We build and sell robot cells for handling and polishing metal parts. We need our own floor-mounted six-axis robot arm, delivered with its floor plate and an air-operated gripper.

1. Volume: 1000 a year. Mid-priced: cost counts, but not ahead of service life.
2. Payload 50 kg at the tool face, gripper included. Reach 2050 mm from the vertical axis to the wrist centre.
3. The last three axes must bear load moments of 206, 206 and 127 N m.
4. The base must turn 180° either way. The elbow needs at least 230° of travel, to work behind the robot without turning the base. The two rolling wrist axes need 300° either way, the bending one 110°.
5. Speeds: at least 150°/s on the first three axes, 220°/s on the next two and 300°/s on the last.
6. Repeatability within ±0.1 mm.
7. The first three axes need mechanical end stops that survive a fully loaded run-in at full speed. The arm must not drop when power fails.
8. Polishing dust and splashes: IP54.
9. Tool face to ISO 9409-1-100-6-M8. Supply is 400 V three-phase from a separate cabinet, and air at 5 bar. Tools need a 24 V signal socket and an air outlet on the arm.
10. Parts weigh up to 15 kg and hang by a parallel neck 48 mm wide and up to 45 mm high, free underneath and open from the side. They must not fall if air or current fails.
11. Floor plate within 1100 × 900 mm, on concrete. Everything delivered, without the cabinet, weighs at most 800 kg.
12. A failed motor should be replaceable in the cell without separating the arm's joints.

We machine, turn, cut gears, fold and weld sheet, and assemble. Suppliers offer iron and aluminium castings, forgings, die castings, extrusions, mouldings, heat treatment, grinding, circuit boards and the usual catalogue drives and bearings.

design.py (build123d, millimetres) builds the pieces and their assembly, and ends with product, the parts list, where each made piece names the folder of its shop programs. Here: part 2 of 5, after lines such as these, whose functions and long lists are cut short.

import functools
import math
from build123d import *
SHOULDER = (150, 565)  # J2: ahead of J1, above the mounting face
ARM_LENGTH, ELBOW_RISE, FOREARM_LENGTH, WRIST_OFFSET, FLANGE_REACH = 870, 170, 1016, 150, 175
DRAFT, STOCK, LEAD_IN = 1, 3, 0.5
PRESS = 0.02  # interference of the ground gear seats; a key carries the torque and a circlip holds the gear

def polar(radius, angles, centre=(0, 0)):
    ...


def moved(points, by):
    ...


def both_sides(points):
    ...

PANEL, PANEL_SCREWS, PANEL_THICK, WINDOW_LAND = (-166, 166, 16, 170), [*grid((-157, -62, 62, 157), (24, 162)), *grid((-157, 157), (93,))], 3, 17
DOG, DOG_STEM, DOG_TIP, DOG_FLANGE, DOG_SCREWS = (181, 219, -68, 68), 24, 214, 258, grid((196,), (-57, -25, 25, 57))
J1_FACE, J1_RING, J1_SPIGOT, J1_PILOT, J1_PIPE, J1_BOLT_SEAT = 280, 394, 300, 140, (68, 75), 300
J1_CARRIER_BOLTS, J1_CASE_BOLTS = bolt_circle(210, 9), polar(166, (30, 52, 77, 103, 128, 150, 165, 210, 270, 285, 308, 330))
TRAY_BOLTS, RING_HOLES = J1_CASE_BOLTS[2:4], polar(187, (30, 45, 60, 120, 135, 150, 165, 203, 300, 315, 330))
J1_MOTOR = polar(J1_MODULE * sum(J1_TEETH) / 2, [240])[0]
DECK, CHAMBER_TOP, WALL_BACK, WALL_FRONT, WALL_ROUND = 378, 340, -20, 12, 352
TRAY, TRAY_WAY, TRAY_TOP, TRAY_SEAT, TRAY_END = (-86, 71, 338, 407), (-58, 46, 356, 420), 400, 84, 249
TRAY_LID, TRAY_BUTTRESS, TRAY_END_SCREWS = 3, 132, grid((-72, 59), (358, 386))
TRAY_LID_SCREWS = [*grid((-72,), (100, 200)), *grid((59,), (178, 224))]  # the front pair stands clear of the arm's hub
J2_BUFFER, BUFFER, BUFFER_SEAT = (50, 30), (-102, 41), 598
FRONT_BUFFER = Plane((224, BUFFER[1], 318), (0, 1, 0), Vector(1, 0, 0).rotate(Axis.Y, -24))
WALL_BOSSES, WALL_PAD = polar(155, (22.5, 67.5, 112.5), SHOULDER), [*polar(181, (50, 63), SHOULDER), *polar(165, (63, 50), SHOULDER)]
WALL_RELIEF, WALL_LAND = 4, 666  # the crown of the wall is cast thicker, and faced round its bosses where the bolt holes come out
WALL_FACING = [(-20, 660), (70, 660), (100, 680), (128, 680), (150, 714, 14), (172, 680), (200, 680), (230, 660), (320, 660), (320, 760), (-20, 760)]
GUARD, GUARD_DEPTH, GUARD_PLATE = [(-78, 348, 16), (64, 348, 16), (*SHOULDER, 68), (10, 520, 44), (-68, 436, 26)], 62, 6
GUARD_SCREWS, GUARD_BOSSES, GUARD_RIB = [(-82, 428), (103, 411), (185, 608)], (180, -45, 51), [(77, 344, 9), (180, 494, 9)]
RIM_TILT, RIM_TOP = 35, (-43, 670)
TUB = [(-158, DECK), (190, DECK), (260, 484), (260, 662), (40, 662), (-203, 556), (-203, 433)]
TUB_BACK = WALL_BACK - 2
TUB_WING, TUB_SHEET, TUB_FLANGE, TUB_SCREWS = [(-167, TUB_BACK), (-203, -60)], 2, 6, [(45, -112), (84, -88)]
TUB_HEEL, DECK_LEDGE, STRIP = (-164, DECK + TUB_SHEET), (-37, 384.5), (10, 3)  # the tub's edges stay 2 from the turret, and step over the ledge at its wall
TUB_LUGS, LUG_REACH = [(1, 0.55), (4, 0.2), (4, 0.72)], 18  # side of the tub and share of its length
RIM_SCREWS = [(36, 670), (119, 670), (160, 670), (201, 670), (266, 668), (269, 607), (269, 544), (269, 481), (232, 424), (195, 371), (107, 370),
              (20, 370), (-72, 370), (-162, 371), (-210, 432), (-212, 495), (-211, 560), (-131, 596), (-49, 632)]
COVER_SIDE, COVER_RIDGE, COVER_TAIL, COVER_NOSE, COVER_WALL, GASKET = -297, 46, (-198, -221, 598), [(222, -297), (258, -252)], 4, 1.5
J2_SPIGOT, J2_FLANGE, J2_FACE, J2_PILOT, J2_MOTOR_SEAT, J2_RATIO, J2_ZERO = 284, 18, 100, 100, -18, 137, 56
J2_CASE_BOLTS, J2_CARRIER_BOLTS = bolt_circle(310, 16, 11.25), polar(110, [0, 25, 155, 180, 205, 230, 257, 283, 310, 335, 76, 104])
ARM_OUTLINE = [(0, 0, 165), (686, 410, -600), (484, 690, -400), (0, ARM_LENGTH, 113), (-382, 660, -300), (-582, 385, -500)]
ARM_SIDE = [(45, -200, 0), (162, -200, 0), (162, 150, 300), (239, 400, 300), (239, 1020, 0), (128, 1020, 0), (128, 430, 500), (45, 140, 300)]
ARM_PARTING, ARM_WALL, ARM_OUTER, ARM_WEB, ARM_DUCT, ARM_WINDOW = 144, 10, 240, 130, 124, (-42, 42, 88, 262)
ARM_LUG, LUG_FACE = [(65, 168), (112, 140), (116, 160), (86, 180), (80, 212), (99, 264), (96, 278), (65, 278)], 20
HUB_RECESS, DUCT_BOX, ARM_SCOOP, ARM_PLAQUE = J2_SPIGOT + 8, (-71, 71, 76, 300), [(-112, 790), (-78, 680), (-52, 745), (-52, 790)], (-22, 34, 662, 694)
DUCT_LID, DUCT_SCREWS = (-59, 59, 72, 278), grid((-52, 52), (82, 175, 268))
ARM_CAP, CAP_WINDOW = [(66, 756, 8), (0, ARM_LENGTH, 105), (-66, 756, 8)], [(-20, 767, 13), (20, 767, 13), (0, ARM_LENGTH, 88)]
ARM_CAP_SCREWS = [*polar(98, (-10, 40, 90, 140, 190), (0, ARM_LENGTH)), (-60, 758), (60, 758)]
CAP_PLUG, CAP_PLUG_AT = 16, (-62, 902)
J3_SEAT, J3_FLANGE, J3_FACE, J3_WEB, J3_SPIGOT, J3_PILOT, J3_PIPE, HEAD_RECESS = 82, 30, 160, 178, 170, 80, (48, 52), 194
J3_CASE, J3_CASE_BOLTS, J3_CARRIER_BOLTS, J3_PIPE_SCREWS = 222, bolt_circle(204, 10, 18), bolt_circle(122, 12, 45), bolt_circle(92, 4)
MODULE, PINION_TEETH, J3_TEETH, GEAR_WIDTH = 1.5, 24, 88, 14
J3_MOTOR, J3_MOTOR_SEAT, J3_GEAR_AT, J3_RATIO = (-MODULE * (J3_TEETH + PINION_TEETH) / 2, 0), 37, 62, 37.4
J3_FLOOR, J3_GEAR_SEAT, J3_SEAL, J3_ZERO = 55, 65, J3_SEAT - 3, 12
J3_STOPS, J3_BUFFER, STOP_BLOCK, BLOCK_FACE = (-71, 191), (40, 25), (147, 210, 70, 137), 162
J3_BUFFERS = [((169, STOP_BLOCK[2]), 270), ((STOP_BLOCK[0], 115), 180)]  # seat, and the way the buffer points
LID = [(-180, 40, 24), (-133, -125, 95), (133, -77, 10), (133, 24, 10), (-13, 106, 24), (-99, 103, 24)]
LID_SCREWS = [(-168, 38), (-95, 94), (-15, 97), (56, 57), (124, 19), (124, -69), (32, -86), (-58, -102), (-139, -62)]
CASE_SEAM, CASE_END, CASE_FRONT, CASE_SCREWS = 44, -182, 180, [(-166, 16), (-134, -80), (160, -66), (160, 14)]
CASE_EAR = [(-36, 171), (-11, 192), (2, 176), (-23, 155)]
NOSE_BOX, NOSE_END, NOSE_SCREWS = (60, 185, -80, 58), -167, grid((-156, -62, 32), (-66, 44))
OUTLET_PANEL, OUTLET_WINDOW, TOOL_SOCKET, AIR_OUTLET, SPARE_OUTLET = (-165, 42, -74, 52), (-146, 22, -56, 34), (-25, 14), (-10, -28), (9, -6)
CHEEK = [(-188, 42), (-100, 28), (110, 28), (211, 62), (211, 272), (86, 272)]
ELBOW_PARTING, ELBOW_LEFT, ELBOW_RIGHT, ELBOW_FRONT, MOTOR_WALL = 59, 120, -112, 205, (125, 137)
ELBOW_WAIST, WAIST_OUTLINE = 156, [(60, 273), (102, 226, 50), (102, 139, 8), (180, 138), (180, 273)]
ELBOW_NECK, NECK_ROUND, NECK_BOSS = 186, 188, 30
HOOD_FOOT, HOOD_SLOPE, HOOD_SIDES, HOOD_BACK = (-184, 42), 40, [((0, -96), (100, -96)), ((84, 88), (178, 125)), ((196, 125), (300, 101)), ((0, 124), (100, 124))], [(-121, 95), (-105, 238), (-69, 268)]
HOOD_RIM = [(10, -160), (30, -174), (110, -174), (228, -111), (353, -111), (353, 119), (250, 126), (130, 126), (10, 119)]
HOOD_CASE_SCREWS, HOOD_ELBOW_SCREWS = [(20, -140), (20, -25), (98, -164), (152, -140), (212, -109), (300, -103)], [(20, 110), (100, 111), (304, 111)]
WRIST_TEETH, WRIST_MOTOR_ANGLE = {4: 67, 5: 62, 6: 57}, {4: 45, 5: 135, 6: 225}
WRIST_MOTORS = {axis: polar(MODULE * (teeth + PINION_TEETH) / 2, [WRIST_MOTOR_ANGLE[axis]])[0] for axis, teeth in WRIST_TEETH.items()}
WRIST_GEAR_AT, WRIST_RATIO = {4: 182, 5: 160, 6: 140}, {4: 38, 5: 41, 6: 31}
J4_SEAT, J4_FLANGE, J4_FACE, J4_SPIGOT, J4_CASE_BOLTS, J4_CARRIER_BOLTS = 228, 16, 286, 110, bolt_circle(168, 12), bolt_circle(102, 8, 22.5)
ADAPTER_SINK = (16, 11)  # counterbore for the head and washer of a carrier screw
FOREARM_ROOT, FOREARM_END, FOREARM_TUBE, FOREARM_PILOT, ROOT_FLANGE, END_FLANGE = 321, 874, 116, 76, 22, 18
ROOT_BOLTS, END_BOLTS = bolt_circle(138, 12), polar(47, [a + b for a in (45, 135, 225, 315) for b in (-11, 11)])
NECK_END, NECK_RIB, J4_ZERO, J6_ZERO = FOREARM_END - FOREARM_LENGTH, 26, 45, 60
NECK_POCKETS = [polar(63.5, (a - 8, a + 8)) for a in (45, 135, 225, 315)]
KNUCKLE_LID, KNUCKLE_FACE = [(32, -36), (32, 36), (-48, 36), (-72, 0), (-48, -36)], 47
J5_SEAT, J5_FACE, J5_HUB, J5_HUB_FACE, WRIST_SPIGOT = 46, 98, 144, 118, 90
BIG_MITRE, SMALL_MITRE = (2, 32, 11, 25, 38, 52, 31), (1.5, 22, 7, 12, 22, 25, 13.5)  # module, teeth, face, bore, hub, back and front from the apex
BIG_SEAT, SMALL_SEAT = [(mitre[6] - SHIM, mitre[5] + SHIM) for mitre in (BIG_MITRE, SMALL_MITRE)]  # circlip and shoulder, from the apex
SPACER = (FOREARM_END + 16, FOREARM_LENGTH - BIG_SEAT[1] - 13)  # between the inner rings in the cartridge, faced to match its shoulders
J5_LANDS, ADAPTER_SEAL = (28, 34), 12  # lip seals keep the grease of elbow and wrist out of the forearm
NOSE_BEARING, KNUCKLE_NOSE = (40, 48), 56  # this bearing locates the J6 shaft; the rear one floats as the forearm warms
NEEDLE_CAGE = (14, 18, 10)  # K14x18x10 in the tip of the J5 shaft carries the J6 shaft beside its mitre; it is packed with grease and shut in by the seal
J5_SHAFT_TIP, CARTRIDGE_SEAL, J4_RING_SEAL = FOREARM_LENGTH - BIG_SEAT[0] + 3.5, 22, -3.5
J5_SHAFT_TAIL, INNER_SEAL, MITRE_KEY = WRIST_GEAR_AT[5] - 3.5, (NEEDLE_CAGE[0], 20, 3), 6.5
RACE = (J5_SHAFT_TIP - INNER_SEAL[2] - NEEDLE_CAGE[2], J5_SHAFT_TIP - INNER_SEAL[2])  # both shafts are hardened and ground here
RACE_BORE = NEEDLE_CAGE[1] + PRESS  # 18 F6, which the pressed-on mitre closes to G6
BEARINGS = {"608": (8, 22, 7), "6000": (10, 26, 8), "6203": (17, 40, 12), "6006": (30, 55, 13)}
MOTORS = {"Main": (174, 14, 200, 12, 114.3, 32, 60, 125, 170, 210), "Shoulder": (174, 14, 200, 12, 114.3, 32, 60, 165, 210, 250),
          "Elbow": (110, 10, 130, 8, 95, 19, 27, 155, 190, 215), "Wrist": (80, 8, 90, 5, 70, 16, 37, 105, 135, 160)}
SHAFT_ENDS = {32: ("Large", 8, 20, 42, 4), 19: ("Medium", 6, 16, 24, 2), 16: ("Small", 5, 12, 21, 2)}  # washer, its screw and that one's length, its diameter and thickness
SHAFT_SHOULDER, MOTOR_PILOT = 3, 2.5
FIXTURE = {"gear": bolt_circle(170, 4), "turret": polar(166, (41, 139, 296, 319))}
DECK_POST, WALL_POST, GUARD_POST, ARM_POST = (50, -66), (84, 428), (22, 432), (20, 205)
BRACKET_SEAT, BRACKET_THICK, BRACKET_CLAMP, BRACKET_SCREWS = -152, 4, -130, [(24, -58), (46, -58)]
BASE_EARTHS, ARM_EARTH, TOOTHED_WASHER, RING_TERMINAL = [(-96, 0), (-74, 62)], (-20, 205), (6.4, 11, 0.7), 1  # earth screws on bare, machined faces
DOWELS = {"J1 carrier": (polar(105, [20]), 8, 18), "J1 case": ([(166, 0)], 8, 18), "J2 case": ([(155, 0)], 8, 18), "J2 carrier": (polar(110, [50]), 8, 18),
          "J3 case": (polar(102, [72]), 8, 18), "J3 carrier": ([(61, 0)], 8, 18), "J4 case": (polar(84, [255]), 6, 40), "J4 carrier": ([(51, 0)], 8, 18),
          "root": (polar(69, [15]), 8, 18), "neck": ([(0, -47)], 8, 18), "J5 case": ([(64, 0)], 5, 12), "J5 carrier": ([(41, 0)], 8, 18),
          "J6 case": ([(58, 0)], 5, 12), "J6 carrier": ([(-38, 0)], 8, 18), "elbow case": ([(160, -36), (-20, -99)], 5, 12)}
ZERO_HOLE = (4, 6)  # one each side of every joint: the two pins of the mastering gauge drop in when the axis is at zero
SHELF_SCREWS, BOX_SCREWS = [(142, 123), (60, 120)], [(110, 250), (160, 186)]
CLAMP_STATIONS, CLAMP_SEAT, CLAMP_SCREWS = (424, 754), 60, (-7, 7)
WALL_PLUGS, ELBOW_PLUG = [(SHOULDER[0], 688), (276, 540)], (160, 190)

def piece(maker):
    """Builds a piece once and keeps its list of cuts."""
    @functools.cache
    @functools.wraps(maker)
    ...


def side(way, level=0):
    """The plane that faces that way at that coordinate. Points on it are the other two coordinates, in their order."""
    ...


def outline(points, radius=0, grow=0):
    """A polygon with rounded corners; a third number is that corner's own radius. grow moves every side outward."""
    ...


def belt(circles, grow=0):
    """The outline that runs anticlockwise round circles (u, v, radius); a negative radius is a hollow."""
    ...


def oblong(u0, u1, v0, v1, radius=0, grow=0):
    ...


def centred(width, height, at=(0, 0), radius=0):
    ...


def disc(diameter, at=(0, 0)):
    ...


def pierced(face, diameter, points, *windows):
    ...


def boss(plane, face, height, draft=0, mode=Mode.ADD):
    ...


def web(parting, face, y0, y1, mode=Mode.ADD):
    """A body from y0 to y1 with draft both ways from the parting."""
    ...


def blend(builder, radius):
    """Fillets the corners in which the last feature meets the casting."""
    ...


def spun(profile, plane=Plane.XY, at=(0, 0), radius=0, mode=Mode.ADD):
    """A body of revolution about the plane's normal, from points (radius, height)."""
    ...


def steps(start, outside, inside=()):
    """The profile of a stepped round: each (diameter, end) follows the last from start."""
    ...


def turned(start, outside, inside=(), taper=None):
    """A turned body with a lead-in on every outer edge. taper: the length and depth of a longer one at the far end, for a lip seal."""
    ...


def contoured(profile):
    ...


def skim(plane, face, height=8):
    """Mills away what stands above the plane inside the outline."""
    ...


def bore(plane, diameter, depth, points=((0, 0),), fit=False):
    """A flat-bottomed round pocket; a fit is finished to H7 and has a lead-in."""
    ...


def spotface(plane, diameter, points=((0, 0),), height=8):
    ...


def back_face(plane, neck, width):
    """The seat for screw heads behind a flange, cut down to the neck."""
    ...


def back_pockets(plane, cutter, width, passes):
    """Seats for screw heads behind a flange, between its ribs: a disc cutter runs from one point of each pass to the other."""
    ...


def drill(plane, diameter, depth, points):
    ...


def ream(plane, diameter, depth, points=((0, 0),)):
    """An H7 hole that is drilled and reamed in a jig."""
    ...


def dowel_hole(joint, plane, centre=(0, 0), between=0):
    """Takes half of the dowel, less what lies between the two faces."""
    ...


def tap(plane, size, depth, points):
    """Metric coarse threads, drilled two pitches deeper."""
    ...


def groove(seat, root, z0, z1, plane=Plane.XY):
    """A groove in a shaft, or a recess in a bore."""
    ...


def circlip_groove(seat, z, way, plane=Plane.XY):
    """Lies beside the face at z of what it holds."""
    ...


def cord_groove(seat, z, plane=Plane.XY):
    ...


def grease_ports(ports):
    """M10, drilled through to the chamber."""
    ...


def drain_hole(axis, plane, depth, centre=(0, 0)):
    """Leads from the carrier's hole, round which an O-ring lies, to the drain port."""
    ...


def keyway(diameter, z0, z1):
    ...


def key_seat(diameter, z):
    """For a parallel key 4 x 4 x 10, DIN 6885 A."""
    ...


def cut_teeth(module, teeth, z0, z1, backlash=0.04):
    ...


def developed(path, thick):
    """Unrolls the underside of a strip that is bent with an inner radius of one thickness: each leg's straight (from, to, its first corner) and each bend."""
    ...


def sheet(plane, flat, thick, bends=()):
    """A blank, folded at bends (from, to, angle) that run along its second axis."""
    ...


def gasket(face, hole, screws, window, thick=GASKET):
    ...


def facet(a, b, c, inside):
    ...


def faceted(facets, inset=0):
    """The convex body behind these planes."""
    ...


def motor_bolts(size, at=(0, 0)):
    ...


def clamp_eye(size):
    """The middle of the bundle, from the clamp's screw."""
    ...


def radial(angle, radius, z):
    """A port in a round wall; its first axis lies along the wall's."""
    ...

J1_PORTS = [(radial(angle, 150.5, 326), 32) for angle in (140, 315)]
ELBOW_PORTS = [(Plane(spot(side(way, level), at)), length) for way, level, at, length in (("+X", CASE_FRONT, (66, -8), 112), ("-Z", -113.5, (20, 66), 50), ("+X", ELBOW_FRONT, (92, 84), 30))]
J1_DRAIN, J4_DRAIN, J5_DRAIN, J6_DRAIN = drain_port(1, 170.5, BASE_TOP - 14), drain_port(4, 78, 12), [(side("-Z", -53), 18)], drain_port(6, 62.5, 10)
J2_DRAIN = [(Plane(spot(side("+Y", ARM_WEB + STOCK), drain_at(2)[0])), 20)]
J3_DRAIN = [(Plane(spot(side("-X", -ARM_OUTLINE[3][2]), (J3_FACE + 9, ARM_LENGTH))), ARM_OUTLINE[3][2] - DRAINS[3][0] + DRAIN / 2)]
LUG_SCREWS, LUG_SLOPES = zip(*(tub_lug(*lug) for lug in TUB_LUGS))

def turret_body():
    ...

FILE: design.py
@functools.cache
def turret_room():
    with BuildPart() as room:
        spun([(0, 262), (117, 262), (117, CHAMBER_TOP - STOCK, 4), (0, CHAMBER_TOP - STOCK)])
        spun([(0, 306), (34, 306, 8), (60, 334, 16), (60, DECK - 14, 8), (30, DECK - 14), (30, DECK + 10), (0, DECK + 10)], at=J1_MOTOR)
        boss(side("+Z", 320), belt([(-88, 0, 28), (-96, -70, 28)]), 40, 2)
    return room.part


@piece
def make_turret():
    with BuildPart() as turret:
        add(turret_body())
        add(turret_room(), mode=Mode.SUBTRACT)
        sole, deck, front, back = side("-Z", J1_FACE), side("+Z", DECK), side("+Y", WALL_FRONT), side("-Y", J2_MOTOR_SEAT)
        drill(sole.offset(6), 9, 40, FIXTURE["turret"])
        skim(sole, disc(560))
        bore(sole, J1_SPIGOT, 9, fit=True)
        bore(sole.offset(-9), 242, CHAMBER_TOP - J1_FACE - 9)
        bore(side("-Z", CHAMBER_TOP), 90, 8, fit=True)
        bore(side("-Z", CHAMBER_TOP + 8), J1_PIPE[1] + 2, 40)
        skim(deck, oblong(-195, 165, -245, DECK_LEDGE[0], 11), 10)
        bore(deck, MOTORS["Main"][4], 4, [J1_MOTOR], fit=True)
        bore(deck.offset(-4), 66, 76, [J1_MOTOR])
        tap(deck, 12, 22, motor_bolts("Main", J1_MOTOR))
        tap(deck, 6, 14, [*TUB_SCREWS, DECK_POST])
        skim(side("+Z", TRAY_TOP), oblong(-110, 95, TRAY_SEAT, 260, 11))
        tap(side("+Z", TRAY_TOP), 5, 12, TRAY_LID_SCREWS)
        spotface(side("+Z", J1_BOLT_SEAT), 20, [p for p in J1_CASE_BOLTS if p not in TRAY_BOLTS], DECK - J1_BOLT_SEAT + 8)
        spotface(side("+Z", J1_BOLT_SEAT), 20, TRAY_BOLTS, TRAY_TOP - J1_BOLT_SEAT)
        drill(side("-Z", J1_FACE), 13.5, J1_BOLT_SEAT - J1_FACE, J1_CASE_BOLTS)
        tap(sole, 12, 21, DOG_SCREWS)
        tap(sole, 8, 22, RING_HOLES)
        dowel_hole("J1 case", sole)
        ream(side("-Y", -J1_RING / 2), *ZERO_HOLE, [(0, J1_FACE + 7)])
        tap(side("-Y", WALL_BACK), 6, 14, [WALL_POST])
        for plane, at in ((side("+Z", BUFFER_SEAT), BUFFER), (FRONT_BUFFER, (0, 0))):
            spotface(plane, J2_BUFFER[0] + 1, [at], 5)
            tap(plane, 10, 13, [at])
        spotface(front, 300, [SHOULDER], STOCK)
        spotface(front, 338, [SHOULDER], STOCK)
        bore(front, J2_SPIGOT, 10, [SHOULDER], fit=True)
        tap(front, 12, 36 + WALL_RELIEF, moved(J2_CASE_BOLTS, SHOULDER))
        dowel_hole("J2 case", front, SHOULDER)
        ream(side("-Y", WALL_BACK), *ZERO_HOLE, polar(173, [J2_ZERO], SHOULDER))
        skim(side("+Y", TRAY_END), oblong(*TRAY, 8, 24))
        tap(side("+Y", TRAY_END), 6, 14, TRAY_END_SCREWS)
        skim(back, centred(180, 180, SHOULDER, 11), 3)
        bore(back, MOTORS["Main"][4], 4, [SHOULDER], fit=True)
        bore(back.offset(-4), 66, 17, [SHOULDER])
        tap(back, 12, 24, motor_bolts("Main", SHOULDER))
        tap(side("-Y", TUB_BACK), 6, 15, LUG_SCREWS)
        skim(side("-Y", WALL_BACK), pierced(outline(WALL_FACING, 6), 34, WALL_BOSSES[1:]), WALL_RELIEF)
        tap(side("-Y", WALL_BACK - WALL_RELIEF), 10, 16, WALL_BOSSES)
        tap(side("-Y", WALL_BACK - WALL_RELIEF), 10, 26 + WALL_RELIEF, WALL_PLUGS)
        grease_ports(J1_PORTS)
    return turret.part


@piece
def make_tray_lid():
    """Its tongue turns up in front of the window in the turret's wall."""
    start, left, right = TRAY_END - 1, TRAY_WAY[0] + 1.5, TRAY_WAY[1] - 1.5
    legs, bends = developed([(0, 0), (start - 16.5, 0), (start - 16.5, 25)], TRAY_LID)
    wide, tip = start - TRAY_SEAT - 2, legs[1][1]
    flat = outline([(0, TRAY[0] + 4), (wide, TRAY[0] + 4), (wide, left), (tip, left), (tip, right), (wide, right), (wide, TRAY[1] - 3), (0, TRAY[1] - 3)], 2)
    with BuildPart() as lid:
        sheet(Plane((0, start, 0), (0, -1, 0), (0, 0, 1)), pierced(flat, 5.5, [(start - y, x) for x, y in TRAY_LID_SCREWS]), TRAY_LID, bends)
    return lid.part


@piece
def make_tray_seal():
    """Sponge strip under the lid, along its edges and behind its tongue"""
    left, right, wall = *TRAY_WAY[:2], WALL_FRONT + STOCK
    with BuildPart() as seal:
        for x0, x1, edge, lean in ((TRAY[0] + 4, left + 1, left + 0.5, -1.5), (right - 1, TRAY[1] - 3, right - 0.5, 1.5)):
            boss(side("+Z", TRAY_TOP - 0.4), pierced(oblong(x0, x1, TRAY_SEAT, TRAY_END), 5.5, TRAY_LID_SCREWS), 2)
            boss(side("+Z", TRAY_TOP), outline([(edge - lean, wall), (edge + lean * 0.7, wall), (edge + lean * 1.5, TRAY_SEAT + 2), (edge - lean, TRAY_SEAT + 2)]), 5)
        boss(side("+Z", TRAY_TOP - 0.4), oblong(left, right, TRAY_END - 6, TRAY_END + 0.4), 2)
        boss(side("+Y", wall - 0.4), oblong(left - 0.5, right + 0.5, TRAY_TOP + 4, 426).cut(oblong(left + 7, right - 7, TRAY_TOP, 417)).faces()[0], 2.3)
    return seal.part


@piece
def make_guard_plate():
    with BuildPart() as plate:
        ways = disc(100, SHOULDER), oblong(*TRAY_WAY[:3], TRAY_TOP, 8)
        sheet(Plane.XY, pierced(belt(GUARD), 6.6, TRAY_END_SCREWS, *ways), GUARD_PLATE)
        tap(side("-Z"), 6, GUARD_PLATE + 2, [*GUARD_SCREWS, GUARD_POST])
    return plate.part


@functools.cache
def guard_body():
    with BuildPart() as guard:
        boss(side("+Y", -2), belt(GUARD), GUARD_DEPTH + 2, 2)
        fillet(guard.edges().group_by(Axis.Y)[-1], 13)
        boss(side("+Y", -2), belt(GUARD_RIB), 22, 2)
    return guard.part


@functools.cache
def guard_room():
    with BuildPart() as room:
        boss(side("+Y", -2), belt(GUARD, -5), GUARD_DEPTH - 3, 2)
        fillet(room.edges().group_by(Axis.Y)[-1], 8)
        for at, outward in zip(GUARD_SCREWS, GUARD_BOSSES):
            boss(side("-Y", GUARD_DEPTH), belt([(*at, 9), (*polar(20, [outward], at)[0], 11)]), GUARD_DEPTH + 3, mode=Mode.SUBTRACT)
    return room.part


@piece
def make_cable_guard():
    with BuildPart() as guard:
        add(guard_body())
        add(guard_room(), mode=Mode.SUBTRACT)
        skim(side("-Y"), belt(GUARD, 70), 3)
        bore(side("+Y", GUARD_DEPTH), 12, 14, GUARD_SCREWS)
        drill(side("+Y", GUARD_DEPTH - 14), 6.6, GUARD_DEPTH - 14, GUARD_SCREWS)
    return guard.part


# ---- Motor covers of the shoulder: a welded tub and a cast cover that meet on a slanted rim
RIM = Plane((0, *RIM_TOP), (1, 0, 0), Vector(0, -1, 0).rotate(Axis.X, -RIM_TILT))


def on_rim(points):
    return [(x, (z - RIM_TOP[1]) / math.cos(math.radians(RIM_TILT))) for x, z in points]


def tub_band(path, notch=()):
    """A strip of the tub's wall along path (x, z), from the turret's wall to the underside of the flange."""
    legs, bends = developed(path, TUB_SHEET)
    (wing_x, wall_y), (tail_x, tail_y) = TUB_WING
    rim_y = lambda z: RIM_TOP[0] + (z - RIM_TOP[1]) * math.tan(math.radians(RIM_TILT)) + TUB_FLANGE / math.cos(math.radians(RIM_TILT))
    back_y = lambda x: wall_y + max(wing_x - x, 0) * (tail_y - wall_y) / (wing_x - tail_x)
    stations = []
    for (u0, u1, corner), a, b in zip(legs, path, path[1:]):
        run = (Vector(*b) - Vector(*a)).normalized()
        kink = [corner + (wing_x - a[0]) / run.X] if min(a[0], b[0]) < wing_x < max(a[0], b[0]) else []
        for u in (u0, u0 + TUB_SHEET, *kink, u1 - TUB_SHEET, u1):
            p = Vector(*a) + run * (u - corner)
            stations.append([u, rim_y(p.Y + max(run.X, 0) * TUB_SHEET), back_y(p.X)])
            if u == u0 and u > 0:
                stations[-1][1:] = stations[-2][1:] = max(stations[-1][1], stations[-2][1]), min(stations[-1][2], stations[-2][2])
    flat = outline([(u, y) for u, y, _ in stations] + [(u, y) for u, _, y in reversed(stations)])
    way = math.copysign(1, path[1][0] - path[0][0])
    sheet(Plane((path[0][0], 0, path[0][1]), (way, 0, 0), (0, 0, way)), flat.cut(*notch).faces()[0] if notch else flat, TUB_SHEET, bends)


@piece
def make_tub_floor():
    """It is bedded on the deck in seam sealer, and reaches under the roof's edge where the deck ends."""
    start, front = TUB_HEEL[0] - 3, DECK_LEDGE[0] - 2
    notch = outline(moved([(-180, -215), (19, -215), (19, front), (129, front), (137.5, 0), (-180, 0)], (-start, 0)), 2)
    with BuildPart() as floor:
        tub_band([(start, DECK), *TUB[1:3], (TUB[3][0], TUB[3][1] - TUB_SHEET)], [notch, *(disc(6.6, p) for p in moved([*TUB_SCREWS, DECK_POST], (-start, 0)))])
    return floor.part


@piece
def make_tub_roof():
    path = [*TUB[3:], TUB_HEEL]
    edge, step = developed(path, TUB_SHEET)[0][-1][1], (DECK_LEDGE[1] - DECK) * math.dist(*path[-2:]) / (TUB[-1][1] - TUB_HEEL[1])
    with BuildPart() as roof:
        tub_band(path, [oblong(edge - step, edge + 1, DECK_LEDGE[0] - 2, 0)])
    return roof.part


@piece
def make_tub_wing():
    with BuildPart() as wing:
        width = math.dist(*TUB_WING)
        sheet(Plane.XY, outline([(1.5, 385.5, 0), (width, 433), (width, 556), (1.5, 571)], 1), TUB_SHEET)
    return wing.part


@piece
def make_tub_lug():
    with BuildPart() as lug:
        sheet(Plane.XY, pierced(oblong(-13, 13, TUB_SHEET + 0.1 - LUG_REACH, 10, 2), 6.6, [(0, 0)]), 4)
    return lug.part


@piece
def make_tub_seal():
    """Sponge strip on the turret, under every edge of the tub: round the wall, over the ledge, along the deck and on the hub's cone"""
    (width, thick), (step, ledge) = STRIP, DECK_LEDGE
    track = [(TUB_WING[0][0] - 1, DECK), *TUB[1:5], (TUB_WING[0][0] - 1, 571)]
    with BuildPart() as seal:
        boss(side("-Y", WALL_BACK), outline(track, 1, 4).cut(outline(track, 8, 4 - width)).faces()[0], thick)
        boss(side("-Y"), outline([(-230, 360), (146, 360), (127.5, ledge), (-230, ledge)]), 30, mode=Mode.SUBTRACT)
        run = [(WALL_BACK, ledge), (step, ledge), (step, DECK), (-215.5, DECK)]
        boss(side("+X", TUB_HEEL[0] - 6), outline([*run, (run[3][0], DECK + thick), *moved(run[2:0:-1], (-thick, thick)), (WALL_BACK, ledge + thick)]), width)
        with BuildPart():
            spun([(135.9, DECK - 4), (138.3, DECK - 2.2), (132.3, DECK + 5.8), (129.9, DECK + 4)])
            boss(side("-Y", WALL_BACK), oblong(100, 150, 360, 400), WALL_BACK - step + thick, mode=Mode.INTERSECT)
    return seal.part


def rim_ring():
    """Its sill reaches over the edge of the tub's floor."""
    opening = [(x, max(z, DECK + TUB_SHEET)) for x, z in TUB]
    return outline(on_rim(TUB), 1, 17).cut(outline(on_rim(opening), 8, -5)).faces()[0]


@piece
def make_tub_flange():
    with BuildPart() as flange:
        sheet(side("+Z", -TUB_FLANGE), rim_ring(), TUB_FLANGE)
        tap(Plane.XY, 5, TUB_FLANGE + 2, on_rim(RIM_SCREWS))
    return flange.part


@piece
def make_shoulder_gasket():
    with BuildPart() as gasket:
        sheet(Plane.XY, pierced(rim_ring(), 5.5, on_rim(RIM_SCREWS)), GASKET)
    return gasket.part


def cover_facets():
    heel, toe, chin, brow, ridge, nape, tail = [Vector(*p) for p in on_rim(TUB)]
    local, inside = RIM.to_local_coords, (50, -180, 40)
    peak, corner = local(Vector(COVER_RIDGE, COVER_SIDE, TUB[4][1] - 2)), local(Vector(COVER_TAIL))
    upright = lambda a, b: facet(local(Vector(*a, 400)), local(Vector(*b, 400)), local(Vector(*a, 600)), inside)
    drafted = lambda a, b: facet(a, b, a + Vector(0, 0, 100) + Vector(0, 0, 3).cross((b - a).normalized()), inside)
    return [drafted(heel, toe), drafted(toe, chin), drafted(chin, brow), drafted(nape, tail),
            facet(brow, ridge, peak, inside), facet(ridge + Vector(12, 0, 0), peak, corner, inside), facet(ridge, nape, corner, inside),
            upright(COVER_TAIL[:2], (COVER_RIDGE, COVER_SIDE)), upright((COVER_RIDGE, COVER_SIDE), COVER_NOSE[0]), upright(*COVER_NOSE)]


@functools.cache
def cover_body():
    with BuildPart() as cover:
        boss(side("+Z", -2), outline(on_rim(TUB), 1, 17), COVER_WALL + 2)
        add(faceted([*cover_facets(), side("-Z")]))
        fillet([e for e in cover.edges() if e.center().Z > COVER_WALL + 1], COVER_WALL)
    return cover.part


def cover_room():
    return faceted([*cover_facets(), side("-Z", -8)], COVER_WALL)


@piece
def make_shoulder_cover():
    with BuildPart() as cover:
        add(cover_body())
        add(cover_room(), mode=Mode.SUBTRACT)
        skim(side("-Z"), outline(on_rim(TUB), 1, 48), 3)
        drill(side("-Z"), 5.5, COVER_WALL, on_rim(RIM_SCREWS))
    return cover.part


# ---- Lower arm
ARM_TOP = (0, ARM_LENGTH)


def stop_land(buffer, angle):
    """The pad on the arm's edge that lies flat on this buffer when J3 stands at that angle."""
    at, pointing = buffer
    return Pos(*ARM_TOP) * Rot(0, 0, angle) * Pos(*at) * Rot(0, 0, pointing) * Pos(J3_BUFFER[1], 0) * outline(both_sides([(0, -22), (40, -56)]), 4)

@functools.cache
def arm_body():
    with BuildPart() as arm:
        web(ARM_PARTING, belt(ARM_OUTLINE), 30, 260)
        boss(side("+X", -200), outline(ARM_SIDE), 400, mode=Mode.INTERSECT)
        fillet([e for e in arm.edges() if all(abs(v.Y - ARM_PARTING) > 1 for v in e.vertices())], 11)
        boss(side("-Y", ARM_WEB + STOCK + 50), disc(276), 50, 8, Mode.SUBTRACT)
        boss(side("+Y", 40), disc(HUB_RECESS + 7), J2_FACE - STOCK - 40, 2, Mode.SUBTRACT)
        boss(side("+Y", ARM_WEB), belt([(0, 0, ARM_DUCT / 2 + 4), (0, 410, ARM_DUCT / 2)]), ARM_OUTER + 2 - ARM_WEB, DRAFT)
        blend(arm, 4)
        boss(side("+Y", ARM_OUTER - 7), belt(ARM_CAP, 0.5), 9, 2)
        boss(side("-Y", ARM_PARTING), outline(ARM_LUG, 5), ARM_PARTING - LUG_FACE, DRAFT)
        blend(arm, 4)
        boss(side("+Y", ARM_WEB), oblong(*DUCT_BOX, 8), ARM_OUTER - 8 - ARM_WEB, DRAFT)
        boss(side("+Y", 40), oblong(-220, 220, -220, -50), 52, 25, Mode.SUBTRACT)
        boss(side("-Y", 170), oblong(-220, 220, -220, -85), 169 - ARM_PARTING, 25, Mode.SUBTRACT)
        for buffer, angle in zip(J3_BUFFERS, J3_STOPS):
            web(ARM_PARTING, stop_land(buffer, angle), 131.5, BLOCK_FACE + 2)
        boss(side("+Y", 126), disc(HEAD_RECESS + 4, ARM_TOP), J3_FACE - STOCK - 126, 2, Mode.SUBTRACT)
        boss(side("+Y", 126), outline(ARM_SCOOP, 5), 5, 30, Mode.SUBTRACT)
        boss(side("+Y", 126), oblong(*ARM_PLAQUE, 4), 3.5, 20, Mode.SUBTRACT)
    return arm.part


@functools.cache
def arm_room():
    windows = side("+Y", ARM_OUTER - 18)
    with BuildPart() as room:
        boss(side("+Y", 30), belt(ARM_OUTLINE, -ARM_WALL - 1), 230)
        boss(side("+X", -200), outline(ARM_SIDE, grow=-ARM_WALL), 400, mode=Mode.INTERSECT)
        fillet(room.edges().filter_by(Axis.Y, reverse=True).filter_by(Axis.X, reverse=True), 15)
        split(bisect_by=side("+Z", 110))
        boss(side("+Y", 30), disc(318), 230, mode=Mode.SUBTRACT)
        boss(side("+Y", ARM_WEB + STOCK), belt([(0, 0, 52), (0, 400, 50)]), ARM_OUTER - ARM_WEB - 15)
        boss(windows, disc(100), 30)
        boss(windows, oblong(*ARM_WINDOW, 12), 30)
        boss(windows, belt(CAP_WINDOW), 30)
        boss(side("+Y", 120), disc(230, ARM_TOP), J3_WEB + STOCK - 120, mode=Mode.SUBTRACT)
        for at in (ARM_POST, ARM_EARTH):
            boss(side("+Y", 60), disc(20, at), 43, mode=Mode.SUBTRACT)
    return room.part


@piece
def make_lower_arm():
    with BuildPart() as arm:
        add(arm_body())
        add(arm_room(), mode=Mode.SUBTRACT)
        hub, head, outer = side("-Y", J2_FACE), side("-Y", J3_FACE), side("+Y", ARM_OUTER)
        spotface(hub, 256, height=STOCK)
        spotface(hub, HUB_RECESS, height=J2_FACE - 30)
        bore(hub, J2_PILOT, 6, fit=True)
        drill(hub, 17.5, ARM_WEB - J2_FACE, J2_CARRIER_BOLTS)
        dowel_hole("J2 carrier", hub)
        ream(side("-Y", LUG_FACE), *ZERO_HOLE, polar(187, [J2_ZERO]))
        drill(side("-Y", LUG_FACE - 4), 40, J3_WEB, [ARM_TOP])
        spotface(head, HEAD_RECESS, [ARM_TOP], STOCK)
        bore(head, J3_PILOT, 5, [ARM_TOP], fit=True)
        bore(head.offset(-5), J3_PIPE[1], 17, [ARM_TOP], fit=True)
        drill(head, 13.5, J3_WEB - J3_FACE + STOCK, moved(J3_CARRIER_BOLTS, ARM_TOP))
        dowel_hole("J3 carrier", head, ARM_TOP)
        ream(side("+X", ARM_OUTLINE[3][2]), *ZERO_HOLE, [(ARM_PARTING + 2, ARM_LENGTH + J3_ZERO)])
        skim(outer, oblong(-200, 200, -160, 1070, 45), 2)
        spotface(side("+Y", ARM_WEB), 27, J2_CARRIER_BOLTS, 5)
        spotface(side("+Y", J3_WEB), 150, [ARM_TOP], 4)
        tap(side("+Y", J3_WEB), 5, 10, moved(J3_PIPE_SCREWS, ARM_TOP))
        spotface(side("+Y", 100), 22, [ARM_POST, ARM_EARTH], 4)
        tap(side("+Y", 100), 6, 11, [ARM_POST, ARM_EARTH])
        drain_hole(2, hub, 15)
        drain_hole(3, head, 9, ARM_TOP)
        grease_ports(J2_DRAIN + J3_DRAIN)
        tap(outer, 5, 16, DUCT_SCREWS)
        tap(outer, 5, 22, ARM_CAP_SCREWS)
    return arm.part


@piece
def make_duct_lid():
    with BuildPart() as lid:
        sheet(Plane.XY, pierced(oblong(*DUCT_LID, 5), 5.5, DUCT_SCREWS), 1.5)
    return lid.part


@piece
def make_arm_cap():
    with BuildPart() as cap:
        sheet(Plane.XY, pierced(belt(ARM_CAP), 5.5, ARM_CAP_SCREWS, disc(CAP_PLUG, CAP_PLUG_AT)), 2)
    return cap.part


@piece
def make_duct_gasket():
    return gasket(oblong(*DUCT_LID, 5), 5.5, DUCT_SCREWS, oblong(*ARM_WINDOW, 12))


@piece
def make_cap_gasket():
    return gasket(belt(ARM_CAP), 5.5, ARM_CAP_SCREWS, belt(CAP_WINDOW))


# ---- J3 and elbow
HOOD = Plane((HOOD_FOOT[0], 0, HOOD_FOOT[1]), Vector(1, 0, 0).rotate(Axis.Y, -HOOD_SLOPE), Vector(0, 0, 1).rotate(Axis.Y, -HOOD_SLOPE))
J4_AXIS = (0, ELBOW_RISE)
BUFFER_HOLE = [(BLOCK_FACE - J3_BUFFER[0] / 2, 0)]
BUFFER_SEATS = [Plane((x, 0, z), (0, 1, 0), Vector(1, 0, 0).rotate(Axis.Y, -pointing)) for (x, z), pointing in J3_BUFFERS]


@piece
def make_j3_pipe():
    with BuildPart() as pipe:
        end = J3_WEB - CASE_SEAM
        turned(-5, [(102, 0), (J3_PIPE[1] - 0.06, end)], [(J3_PIPE[0] + 10, -2), (J3_PIPE[0], end)], taper=(4, 1.2))
        drill(side("-Z", -5), 5.5, 5, J3_PIPE_SCREWS)
    return pipe.part


@piece
def make_pipe_liner():
    """The greased cables of J3 slide in it, and bend over its bell mouth."""
    seat, end = J3_PIPE[0] / 2 + 0.04, J3_WEB - CASE_SEAM
    with BuildPart() as liner:
        contoured([(28, -9), (28.5, -8.5), (28.5, -2), (seat, -2), (seat, end - 2), (seat - 0.5, end), (22.8, end), (22, end - 3), (22, 0), (22.6, -4), (24, -7), (26.5, -9)])
    return liner.part


@piece
def make_clamp_bracket():
    """Holds the elbow's cable clamp on the J3 axis, just inside the lid."""
    (drop, back), (x, z), face = clamp_eye("Arm"), BRACKET_SCREWS[1], BRACKET_SEAT - BRACKET_THICK
    start = x + 10
    legs, bends = developed([(0, 0), (start + back + BRACKET_THICK, 0), (start + back + BRACKET_THICK, BRACKET_CLAMP - face + 10)], BRACKET_THICK)
    knee, tip = legs[0][1] - 14, legs[1][1]
    flat = outline([(0, z - 10), (knee - 10, z - 10), (knee, -drop - 12), (tip, -drop - 12), (tip, 8 - drop), (knee - 16, 8 - drop), (0, z + 10)], 4)
    with BuildPart() as bracket:
        sheet(Plane((start, face, 0), (-1, 0, 0), (0, 1, 0)), pierced(flat, 6.6, [(start - u, v) for u, v in BRACKET_SCREWS]), BRACKET_THICK, bends)
        tap(side("+X", -back), 6, BRACKET_THICK + 2, [(BRACKET_CLAMP, -drop)])
    return bracket.part


def spur_gear(teeth, seat):
    with BuildPart() as gear:
        turned(0, [(MODULE * (teeth + 2), GEAR_WIDTH)], [(seat, GEAR_WIDTH)])
        keyway(seat, 0, GEAR_WIDTH)
        cut_teeth(MODULE, teeth, 0, GEAR_WIDTH)
    return gear.part


def motor_pinion(size, reach):
    """reach: from the motor's flange to the far end of the teeth."""
    (shaft, grip), end = MOTORS[size][5:7], reach - SHAFT_SHOULDER
    hub, start = shaft + 12, end - GEAR_WIDTH - 2
    outside, inside = [(hub, start), (MODULE * (PINION_TEETH + 2), end)], [(shaft, grip)]
    if grip > end:
        outside.append((hub - 4, grip))
    else:
        inside.append((SHAFT_ENDS[shaft][3] + 1, end))
    with BuildPart() as pinion:
        turned(0, outside, inside)
        keyway(shaft, 0, grip)
        cut_teeth(MODULE, PINION_TEETH, start, end)
    return pinion.part


def wrist_pinion(axis):
    return motor_pinion("Wrist", WRIST_GEAR_AT[axis] + GEAR_WIDTH + 1 - MOTOR_WALL[0])


@piece
def make_j3_pinion():
    return motor_pinion("Elbow", J3_GEAR_AT + GEAR_WIDTH - 1 - J3_MOTOR_SEAT)


@piece
def make_j3_gear():
    return spur_gear(J3_TEETH, J3_GEAR_SEAT)


@piece
def make_j4_gear():
    return spur_gear(WRIST_TEETH[4], 42)


@piece
def make_j5_gear():
    return spur_gear(WRIST_TEETH[5], 25)


@piece
def make_j6_gear():
    return spur_gear(WRIST_TEETH[6], 12)


@piece
def make_long_pinion():
    return wrist_pinion(4)


@piece
def make_middle_pinion():
    return wrist_pinion(5)


@piece
def make_short_pinion():
    return wrist_pinion(6)


@functools.cache
def elbow_body():
    with BuildPart() as elbow:
        web(ELBOW_PARTING, outline(CHEEK, 8), CASE_SEAM, ELBOW_LEFT)
        web(ELBOW_PARTING, outline(LID, grow=6), CASE_SEAM, J3_SEAT + STOCK)
        web(ELBOW_PARTING, disc(J3_CASE + 6), CASE_SEAM, J3_SEAT + STOCK)
        boss(side("-Y", CASE_SEAM), centred(112, 112, J3_MOTOR, 6), CASE_SEAM - J3_MOTOR_SEAT + 2, 2)
        web(ELBOW_PARTING, oblong(NOSE_BOX[0], CASE_FRONT, *NOSE_BOX[2:], 12), CASE_SEAM, J3_SEAT + STOCK)
        boss(side("-Y", ELBOW_PARTING), oblong(90, 210.5, 62.5, 271.5, 12), ELBOW_PARTING - ELBOW_RIGHT + STOCK, DRAFT)
        boss(side("+X", ELBOW_WAIST).rotated((0, 0, 2)), outline(WAIST_OUTLINE), 70, mode=Mode.SUBTRACT)
        neck = pierced(oblong(-140, -22, 50, 290), NECK_BOSS, moved(J4_CASE_BOLTS[5:8], J4_AXIS), disc(NECK_ROUND, J4_AXIS))
        boss(side("+X", ELBOW_NECK).rotated((0, 0, -1.5)), neck, 50, mode=Mode.SUBTRACT)
        boss(side("+Y", 95), disc(26, ELBOW_PLUG), ELBOW_LEFT - 95, 3)
        boss(side("+Y", ELBOW_LEFT - 1), oblong(STOP_BLOCK[0] - STOCK, STOP_BLOCK[1], STOP_BLOCK[2] - STOCK, STOP_BLOCK[3], 6), BLOCK_FACE - ELBOW_LEFT + 1, DRAFT)
        boss(side("-Y", J3_SEAT + STOCK + 40), disc(J3_CASE + 14), 40, 3, Mode.SUBTRACT)
        boss(side("-Y", J3_SEAT + 5), disc(136), 27, 3, Mode.SUBTRACT)
    return elbow.part


@functools.cache
def elbow_room():
    with BuildPart() as room:
        boss(side("-X", MOTOR_WALL[0] - STOCK), outline([(-92, 80), (40, 80), (40, 126), (105, 126), (105, 264.5), (-92, 260)], 8), 215)
        spun(steps(110, [(24, MOTOR_WALL[1] + STOCK), (168, 178), (J4_SPIGOT - 6, 220)]), side("+X"), J4_AXIS)
        boss(side("+X", MOTOR_WALL[1] + STOCK + 1), oblong(20, 104, 70, 128, 10), 36)
        boss(side("+X", 100), disc(30, J4_AXIS), MOTOR_WALL[1] + STOCK - 100, mode=Mode.SUBTRACT)
        boss(side("+X", 99), disc(32, J4_AXIS), MOTOR_WALL[0] - STOCK - 99)
        for at in moved(WRIST_MOTORS.values(), J4_AXIS):
            boss(side("+X", 110), disc(36, at), 35)
    return room.part


@piece
def make_elbow_housing():
    with BuildPart() as elbow:
        add(elbow_body())
        add(elbow_room(), mode=Mode.SUBTRACT)
        seat, motor, front, rear, right = side("+Y", J3_SEAT), side("-Y", J3_MOTOR_SEAT), side("+X", ELBOW_FRONT), side("-X", MOTOR_WALL[0]), side("-Y", ELBOW_RIGHT)
        spotface(seat, J3_CASE + 8, height=4)
        bore(seat, J3_SPIGOT, 6, fit=True)
        bore(seat.offset(-6), 142, J3_SEAT - 6 - J3_FLOOR)
        bore(side("+Y", J3_FLOOR), 65, 8, fit=True)
        bore(side("+Y", J3_FLOOR - 8), J3_PIPE[1] + 2, 4)
        tap(seat, 10, 23, J3_CASE_BOLTS)
        dowel_hole("J3 case", seat)
        ream(side("+X", CASE_FRONT), *ZERO_HOLE, [(66, J3_ZERO)])
        bore(seat.offset(STOCK), 12, 16, CASE_SCREWS)
        drill(seat.offset(STOCK - 16), 6.6, 25, CASE_SCREWS)
        tap(side("+Y", ELBOW_LEFT), 10, 12, [ELBOW_PLUG])
        drill(side("+Y", ELBOW_LEFT), 6, 42, [ELBOW_PLUG])
        skim(right, oblong(60, 240, 35, 300, 11), 4)
        tap(right, 8, 14, SHELF_SCREWS[:1])
        tap(right, 5, 12, BOX_SCREWS)
        skim(motor, centred(140, 140, J3_MOTOR, 11), 3)
        bore(motor, MOTORS["Elbow"][4], 4, [J3_MOTOR], fit=True)
        bore(motor.offset(-4), 42, J3_GEAR_AT + GEAR_WIDTH - J3_MOTOR_SEAT - 4, [J3_MOTOR])
        tap(motor, 8, 21, motor_bolts("Elbow", J3_MOTOR))
        x, z = STOP_BLOCK[::2]
        skim(side("+Y", ELBOW_LEFT + 0.5), outline([(x - 26, z - 26), (235, z - 26), (235, z), (x, z, 0), (x, 160), (x - 26, 160)], 11), BLOCK_FACE - ELBOW_LEFT)
        for pad in BUFFER_SEATS:
            tap(pad.offset(STOCK), 10, 13 + STOCK, BUFFER_HOLE)
        dowel_hole("elbow case", side("-Y", CASE_SEAM))
        skim(front, oblong(-145, BLOCK_FACE + 30, 38, 300, 11))
        bore(front, J4_SPIGOT, 28, [J4_AXIS], fit=True)
        spotface(side("+X", MOTOR_WALL[1]), 96, [J4_AXIS], 4)
        bore(side("+X", MOTOR_WALL[1]), BEARINGS["608"][1], 9, [J4_AXIS], fit=True)
        tap(front, 6, 18, moved(J4_CASE_BOLTS, J4_AXIS))
        dowel_hole("J4 case", front, J4_AXIS, J4_SEAT - ELBOW_FRONT)
        motors = moved(WRIST_MOTORS.values(), J4_AXIS)
        skim(rear, outline(moved([(-88, -88), (1, -88), (1, -1), (89, -1), (89, 89), (-88, 89)], J4_AXIS), 8.5), 4)
        bore(rear, MOTORS["Wrist"][4], 4, motors, fit=True)
        bore(rear.offset(-4), 41, 69, motors)
        tap(rear, 5, 14, [p for at in motors for p in motor_bolts("Wrist", at)])
        skim(HOOD, oblong(-30, 385, -140, 150, 11))
        tap(HOOD, 5, 12, HOOD_ELBOW_SCREWS)
        grease_ports(ELBOW_PORTS)
    return elbow.part


CASE_FLARE = facet((-100, -177, 113), (-8, -114, 190), (-8, -150, 100), (0, 0, 0))


@functools.cache
def case_body():
    seam = side("-Y", CASE_SEAM + 2)
    with BuildPart() as case:
        boss(seam, outline(LID, grow=6), CASE_SEAM - CASE_END + 4, DRAFT)
        boss(seam, oblong(*NOSE_BOX, 12), CASE_SEAM - NOSE_END + 2, DRAFT)
        boss(seam, oblong(6, 46, -110, -85, 6), CASE_SEAM - CASE_END - 8, DRAFT)
        boss(seam, outline([(-168, 30), (88, 30), (88, 279), (-168, 64)], 6), CASE_SEAM - ELBOW_RIGHT + 2, DRAFT)
        boss(side("-Y", ELBOW_RIGHT + 14), outline(CASE_EAR, 3), 26, DRAFT)
        with BuildPart() as flare:
            boss(seam, outline([(-165, 34), (-4, 34), (-4, 201), (-165, 66)], 6), CASE_SEAM + 178, DRAFT)
            split(bisect_by=CASE_FLARE, keep=Keep.BOTTOM)
    return case.part


@functools.cache
def case_room():
    with BuildPart() as room:
        boss(side("-Y", -90), oblong(-130, -14, 60, 200), 70)
        split(bisect_by=CASE_FLARE.offset(-9), keep=Keep.BOTTOM)
        boss(side("-Y", CASE_SEAM - 14), outline(LID, grow=-1), CASE_SEAM - CASE_END - 26, DRAFT)
        split(bisect_by=HOOD.offset(-13), keep=Keep.BOTTOM)
        boss(side("-Y", CASE_SEAM + 10), outline(LID, grow=-16), CASE_SEAM - CASE_END + 20)
        boss(side("-Y", CASE_SEAM + 10), centred(118, 118, J3_MOTOR, 9), 40)
        boss(side("-Y", CASE_SEAM - 14), oblong(60, CASE_FRONT - 12, -70, 48, 6), 188)
        boss(side("+X", CASE_FRONT - 14), oblong(*OUTLET_WINDOW, 11), 22)
        boss(side("-Y", CASE_SEAM + 10), outline([(-166, 82), (-135, 40), (60, 40), (60, 76), (100, 76), (100, 260), (46, 260)], 5), 146)
        boss(side("+Y", BRACKET_SEAT), oblong(BRACKET_SCREWS[0][0] - 10, BRACKET_SCREWS[1][0] + 10, -110, BRACKET_SCREWS[0][1] + 10, 8), 12, mode=Mode.SUBTRACT)
    return room.part


@piece
def make_elbow_case():
    with BuildPart() as case:
        add(case_body())
        add(case_room(), mode=Mode.SUBTRACT)
        seam, end, front = side("+Y", CASE_SEAM), side("-Y", CASE_END), side("+X", CASE_FRONT)
        skim(seam, oblong(-260, 260, -160, 320, 35), 3)
        tap(seam, 6, 13, CASE_SCREWS)
        dowel_hole("elbow case", seam)
        skim(end, outline(LID, grow=70), 3)
        tap(end, 5, 14, LID_SCREWS)
        tap(side("-Y", BRACKET_SEAT), 6, 14, BRACKET_SCREWS)
        tap(side("-Y", ELBOW_RIGHT), 8, 14, SHELF_SCREWS[1:])
        skim(front, oblong(-195, 75, -105, 85, 11))
        tap(front, 5, 17, NOSE_SCREWS)
        skim(HOOD, oblong(-70, 430, -250, 120, 35), 9)
        tap(HOOD, 5, 16, HOOD_CASE_SCREWS)
    return case.part


@piece
def make_elbow_lid():
    with BuildPart() as lid:
        sheet(Plane.XY, pierced(outline(LID), 5.5, LID_SCREWS), 2)
    return lid.part


@piece
def make_lid_gasket():
    return gasket(outline(LID), 5.5, LID_SCREWS, outline(LID, grow=-17))


@piece
def make_outlet_panel():
    with BuildPart() as panel:
        sheet(Plane.XY, pierced(oblong(*OUTLET_PANEL, 6), 5.5, NOSE_SCREWS, disc(20.5, TOOL_SOCKET), disc(14.5, AIR_OUTLET), disc(14.5, SPARE_OUTLET)), PANEL_THICK)
    return panel.part


@piece
def make_outlet_gasket():
    return gasket(oblong(*OUTLET_PANEL, 6), 5.5, NOSE_SCREWS, oblong(*OUTLET_WINDOW, 11))


@piece
def make_seam_sealer():
    """Fills the drafted gap between case and housing; a film of it also lies on their flat seam"""
    with BuildPart() as bead:
        boss(side("+Z", 72), outline([(87.5, CASE_SEAM), (91, CASE_SEAM), (93.5, ELBOW_RIGHT + 1), (85, ELBOW_RIGHT + 1)]), 194)
        boss(side("+X", 80), oblong(-92, 50, 80, 259), 20, mode=Mode.SUBTRACT)
    return bead.part


def hood_shape(inset, *ends):
    local, inside = lambda x, y, z: HOOD.to_local_coords(Vector(x, y, z)), (200, 0, 30)
    across = [facet(local(a[0], 0, a[1]), local(b[0], 0, b[1]), local(a[0], 50, a[1]), inside) for a, b in zip(HOOD_BACK, [*HOOD_BACK[1:], (90, HOOD_BACK[2][1])])]
    flanks = [facet(a, b, (a[0], a[1] * 0.975, 100), inside) for a, b in HOOD_SIDES]
    flare = facet((84, -156, 0), (192, HOOD_SIDES[0][0][1], 0), local(HOOD_BACK[1][0], -90, HOOD_BACK[1][1] - 8), inside)
    hollow = [Plane(plane.origin, z_dir=-plane.z_dir) for plane in (flanks[0], flare)]
    return faceted([*across, *flanks[1:], *ends], inset) - faceted(hollow, -inset)


@functools.cache
def hood_body():
    with BuildPart() as hood:
        boss(side("+Z", -2), outline(HOOD_RIM, 6), COVER_WALL + 2)
        add(hood_shape(0, side("-Z")))
        fillet([e for e in hood.edges() if e.center().Z > COVER_WALL + 1], COVER_WALL)
    return hood.part


def hood_room():
    return hood_shape(COVER_WALL + 1, side("-Z", -8), side("+X", 345))


@piece
def make_motor_hood():
    with BuildPart() as hood:
        add(hood_body())
        add(hood_room(), mode=Mode.SUBTRACT)
        skim(side("-Z"), outline(HOOD_RIM, 6, 70), 3)
        drill(side("-Z"), 5.5, COVER_WALL, HOOD_CASE_SCREWS + HOOD_ELBOW_SCREWS)
    return hood.part


@piece
def make_hood_gasket():
    return gasket(outline(HOOD_RIM, 6), 5.5, HOOD_CASE_SCREWS + HOOD_ELBOW_SCREWS, oblong(40, 340, -92, 101, 8))


# ---- J4 and forearm
@piece
def make_j4_ring():
    with BuildPart() as ring:
        width = J4_SEAT - ELBOW_FRONT
        turned(-7, [(J4_SPIGOT - 0.1, 0), (194, 10), (184, width)], [(96, width - 11), (J4_SPIGOT, width)])
        cord_groove(J4_SPIGOT, J4_RING_SEAL)
        drill(side("+Z", width), 6.6, width, J4_CASE_BOLTS)
        ream(side("+Z", width), DOWELS["J4 case"][1], width + 1, DOWELS["J4 case"][0])
        ream(radial(J4_ZERO, 97, 5), *ZERO_HOLE)
    return ring.part


@piece
def make_forearm_adapter():
    with BuildPart() as adapter:
        width = FOREARM_ROOT - J4_FACE
        grip = width - ADAPTER_SINK[1]
        turned(0, [(156, width), (FOREARM_PILOT - 0.04, width + 5)], [(64, 5), (40, ADAPTER_SEAL), (47, width - 9), (BEARINGS["6006"][1], width + 5)])
        bore(side("+Z", width), *ADAPTER_SINK, J4_CARRIER_BOLTS)
        drill(side("+Z", grip), 9, grip, J4_CARRIER_BOLTS)
        tap(side("+Z", width), 8, 21, ROOT_BOLTS)
        dowel_hole("J4 carrier", side("-Z"))
        dowel_hole("root", side("+Z", width))
        ream(radial(J4_ZERO, 78, 7), *ZERO_HOLE)
        drain_hole(4, side("-Z"), 12)
        grease_ports(J4_DRAIN)
    return adapter.part


FOREARM = FOREARM_END - FOREARM_ROOT


@functools.cache
def forearm_body():
    tube, flange = FOREARM_TUBE / 2, FOREARM - END_FLANGE
    with BuildPart() as forearm:
        spun([(0, -8), (77, -8), (77, ROOT_FLANGE + 2, 2), (tube + 2, ROOT_FLANGE + 5, 3), (tube, 90, 100), (tube, 415, 60), (37, 480, 40), (37, flange - 4, 2), (tube - 1, flange - 2, 2), (tube - 1, FOREARM + 8), (0, FOREARM + 8)])
        with BuildPart() as ribs:
            web(0, oblong(-NECK_RIB / 2, NECK_RIB / 2, 400, flange + 2), -60, 60)
            web(0, oblong(-60, 60, 400, flange + 2), -NECK_RIB / 2, NECK_RIB / 2)
            spun([(0, 402), (tube - 0.5, 402), (tube - 2, flange + 1), (0, flange + 1)], mode=Mode.INTERSECT)
        for z in CLAMP_STATIONS:
            boss(side("-Y", -40), centred(NECK_RIB - 2, 36, (0, z - FOREARM_ROOT), 6), CLAMP_SEAT + 2 - 40, 3)
            blend(forearm, 3)
        web(0, oblong(-90, 90, -4, FOREARM + 4), -90, 90, Mode.INTERSECT)
    return forearm.part


@functools.cache
def forearm_room():
    with BuildPart() as room:
        spun([(0, -10), (35, -10), (35, 20, 5), (49, 45, 10), (49, 410, 40), (27, 478, 30), (27, FOREARM + 10), (0, FOREARM + 10)])
    return room.part


@piece
def make_forearm():
    with BuildPart() as forearm:
        add(forearm_body())
        add(forearm_room(), mode=Mode.SUBTRACT)
        root, tip = side("-Z"), side("+Z", FOREARM)
        for end, bolts, flange, joint in ((root, ROOT_BOLTS, ROOT_FLANGE, "root"), (tip, END_BOLTS, END_FLANGE, "neck")):
            skim(end, disc(290), 5)
            bore(end, FOREARM_PILOT, 6, fit=True)
            drill(end, 9, flange + 1, bolts)
            (at,), diameter, length = DOWELS[joint]
            ream(end, diameter, length / 2 + 1, [(-at[1], at[0])])
        back_face(root.offset(-ROOT_FLANGE), 122, 6)
        back_pockets(tip.offset(-END_FLANGE), 50, 6, NECK_POCKETS)
        pads = [(0, z - FOREARM_ROOT) for z in CLAMP_STATIONS]
        spotface(side("-Y", -CLAMP_SEAT), 50, pads, 3)
        tap(side("-Y", -CLAMP_SEAT), 5, 13, [(0, z + along) for _, z in pads for along in CLAMP_SCREWS])
    return forearm.part


@piece
def make_j5_shaft():
    """z is the station along the forearm. It is relieved between the bearings of the cartridge."""
    seat, (front, back), tip = BIG_MITRE[3] + PRESS, (FOREARM_LENGTH - z for z in BIG_SEAT), J5_SHAFT_TIP
    with BuildPart() as shaft:
        turned(J5_SHAFT_TAIL, [(seat, WRIST_GEAR_AT[5] + GEAR_WIDTH), (J5_LANDS[0], FOREARM_ROOT - 10), (30.01, FOREARM_ROOT + 5), (36, FOREARM_END - 12), (J5_LANDS[1], SPACER[0] - 13), (30.01, back), (seat, tip)],
               [(INNER_SEAL[1], J5_SHAFT_TAIL + INNER_SEAL[2]), (16, RACE[0]), (RACE_BORE, RACE[1]), (INNER_SEAL[1], tip)])
        groove(30, 29.5, SPACER[0] + 2, SPACER[1] - 2)
        circlip_groove(BIG_MITRE[3], WRIST_GEAR_AT[5], -1)
        circlip_groove(BIG_MITRE[3], front, 1)
        key_seat(BIG_MITRE[3], WRIST_GEAR_AT[5] + GEAR_WIDTH / 2)
        key_seat(BIG_MITRE[3], back + MITRE_KEY)
    return shaft.part

@piece
def make_j6_shaft():
    """Ground to 14 h5 for the needles and seals; z is the station along the forearm.

    It steps down toward both ends. A gear slides freely until it is on its key, and grips only the last 8 of its seat; a bolt in the nose draws the mitre home."""
    size, shoulder, back = SMALL_MITRE[3], WRIST_GEAR_AT[6] + GEAR_WIDTH, FOREARM_LENGTH - SMALL_SEAT[1]
    (tail, _, width), nose, (behind, ahead) = BEARINGS["608"], BEARINGS["6000"][0], (FOREARM_LENGTH + x for x in NOSE_BEARING)
    with BuildPart() as shaft:
        turned(MOTOR_WALL[1] - 1 - width, [(tail + 0.4 * PRESS, MOTOR_WALL[1] - 1), (size - 0.06, shoulder - 8), (size + PRESS, shoulder), (NEEDLE_CAGE[0], back),
                                           (size + PRESS, back + 8), (size - 0.06, back + 16), (size - 1, behind - 3), (nose + PRESS / 2, ahead + 3)])
        for seat, z, way in ((size, WRIST_GEAR_AT[6], -1), (size, FOREARM_LENGTH - SMALL_SEAT[0], 1), (nose, behind, -1), (nose, ahead, 1)):
            circlip_groove(seat, z, way)
        tap(side("+Z", ahead + 3), 5, 10, [(0, 0)])
        key_seat(SMALL_MITRE[3], WRIST_GEAR_AT[6] + GEAR_WIDTH / 2)
        key_seat(SMALL_MITRE[3], back + MITRE_KEY)
    return shaft.part


@piece
def make_cartridge():
    """Carries the two front bearings of the J5 shaft."""
    length, seat = -NECK_END - BIG_SEAT[1], BEARINGS["6006"][1]
    with BuildPart() as cartridge:
        turned(-6, [(FOREARM_PILOT - 0.04, 0), (69.96, length)], [(seat, SPACER[0] - FOREARM_END), (48, SPACER[1] - FOREARM_END), (seat, length)])
        cord_groove(70, CARTRIDGE_SEAL)
    return cartridge.part


@piece
def make_bearing_spacer():
    """Passes the force of pressing from one inner ring to the other."""
    length = SPACER[1] - SPACER[0]
    with BuildPart() as spacer:
        turned(0, [(37, length)], [(30.2, length)])
    return spacer.part


# ---- Wrist: the knuckle on the forearm and the body that tilts beside it, both about the wrist centre
@functools.cache
def knuckle_body():
    with BuildPart() as knuckle:
        spun([(0, NECK_END - 8), (57, NECK_END - 8), (57, -116, 5), (45, -92, 30), (45, -10), (0, -10)], side("+X"))
        spun([(0, 20), (25, 20), (23, 60), (0, 60)], side("+X"))
        spun([(0, -J5_SEAT - 8), (J5_HUB / 2, -J5_SEAT - 8), (J5_HUB / 2, -35, 3), (54, -31, 8), (50, 38, 14), (0, 44)], side("+Y"))
        boss(side("+Y"), outline(KNUCKLE_LID, 8, 3), KNUCKLE_FACE + 8, 3)
        with BuildPart(mode=Mode.INTERSECT) as draft:
            for way in ("+Z", "-Z"):
                boss(side(way), oblong(NECK_END - 4, 90, -J5_SEAT - 4, 70), 80, DRAFT)
        for way, level in (("+Z", -60), ("-Z", 60)):
            boss(side(way, level), oblong(-80, 50, KNUCKLE_FACE + 2, 70), 60, DRAFT, Mode.SUBTRACT)
            boss(side(way, level), oblong(KNUCKLE_NOSE + 2, 70, -27, 27), 60, DRAFT, Mode.SUBTRACT)
    return knuckle.part


@functools.cache
def knuckle_room():
    with BuildPart() as room:
        spun(steps(NECK_END - 10, [(64, -10)]), side("+X"))
        spun([(0, -J5_SEAT - 10), (38, -J5_SEAT - 10), (38, 36, 8), (0, 36)], side("+Y"))
    return room.part
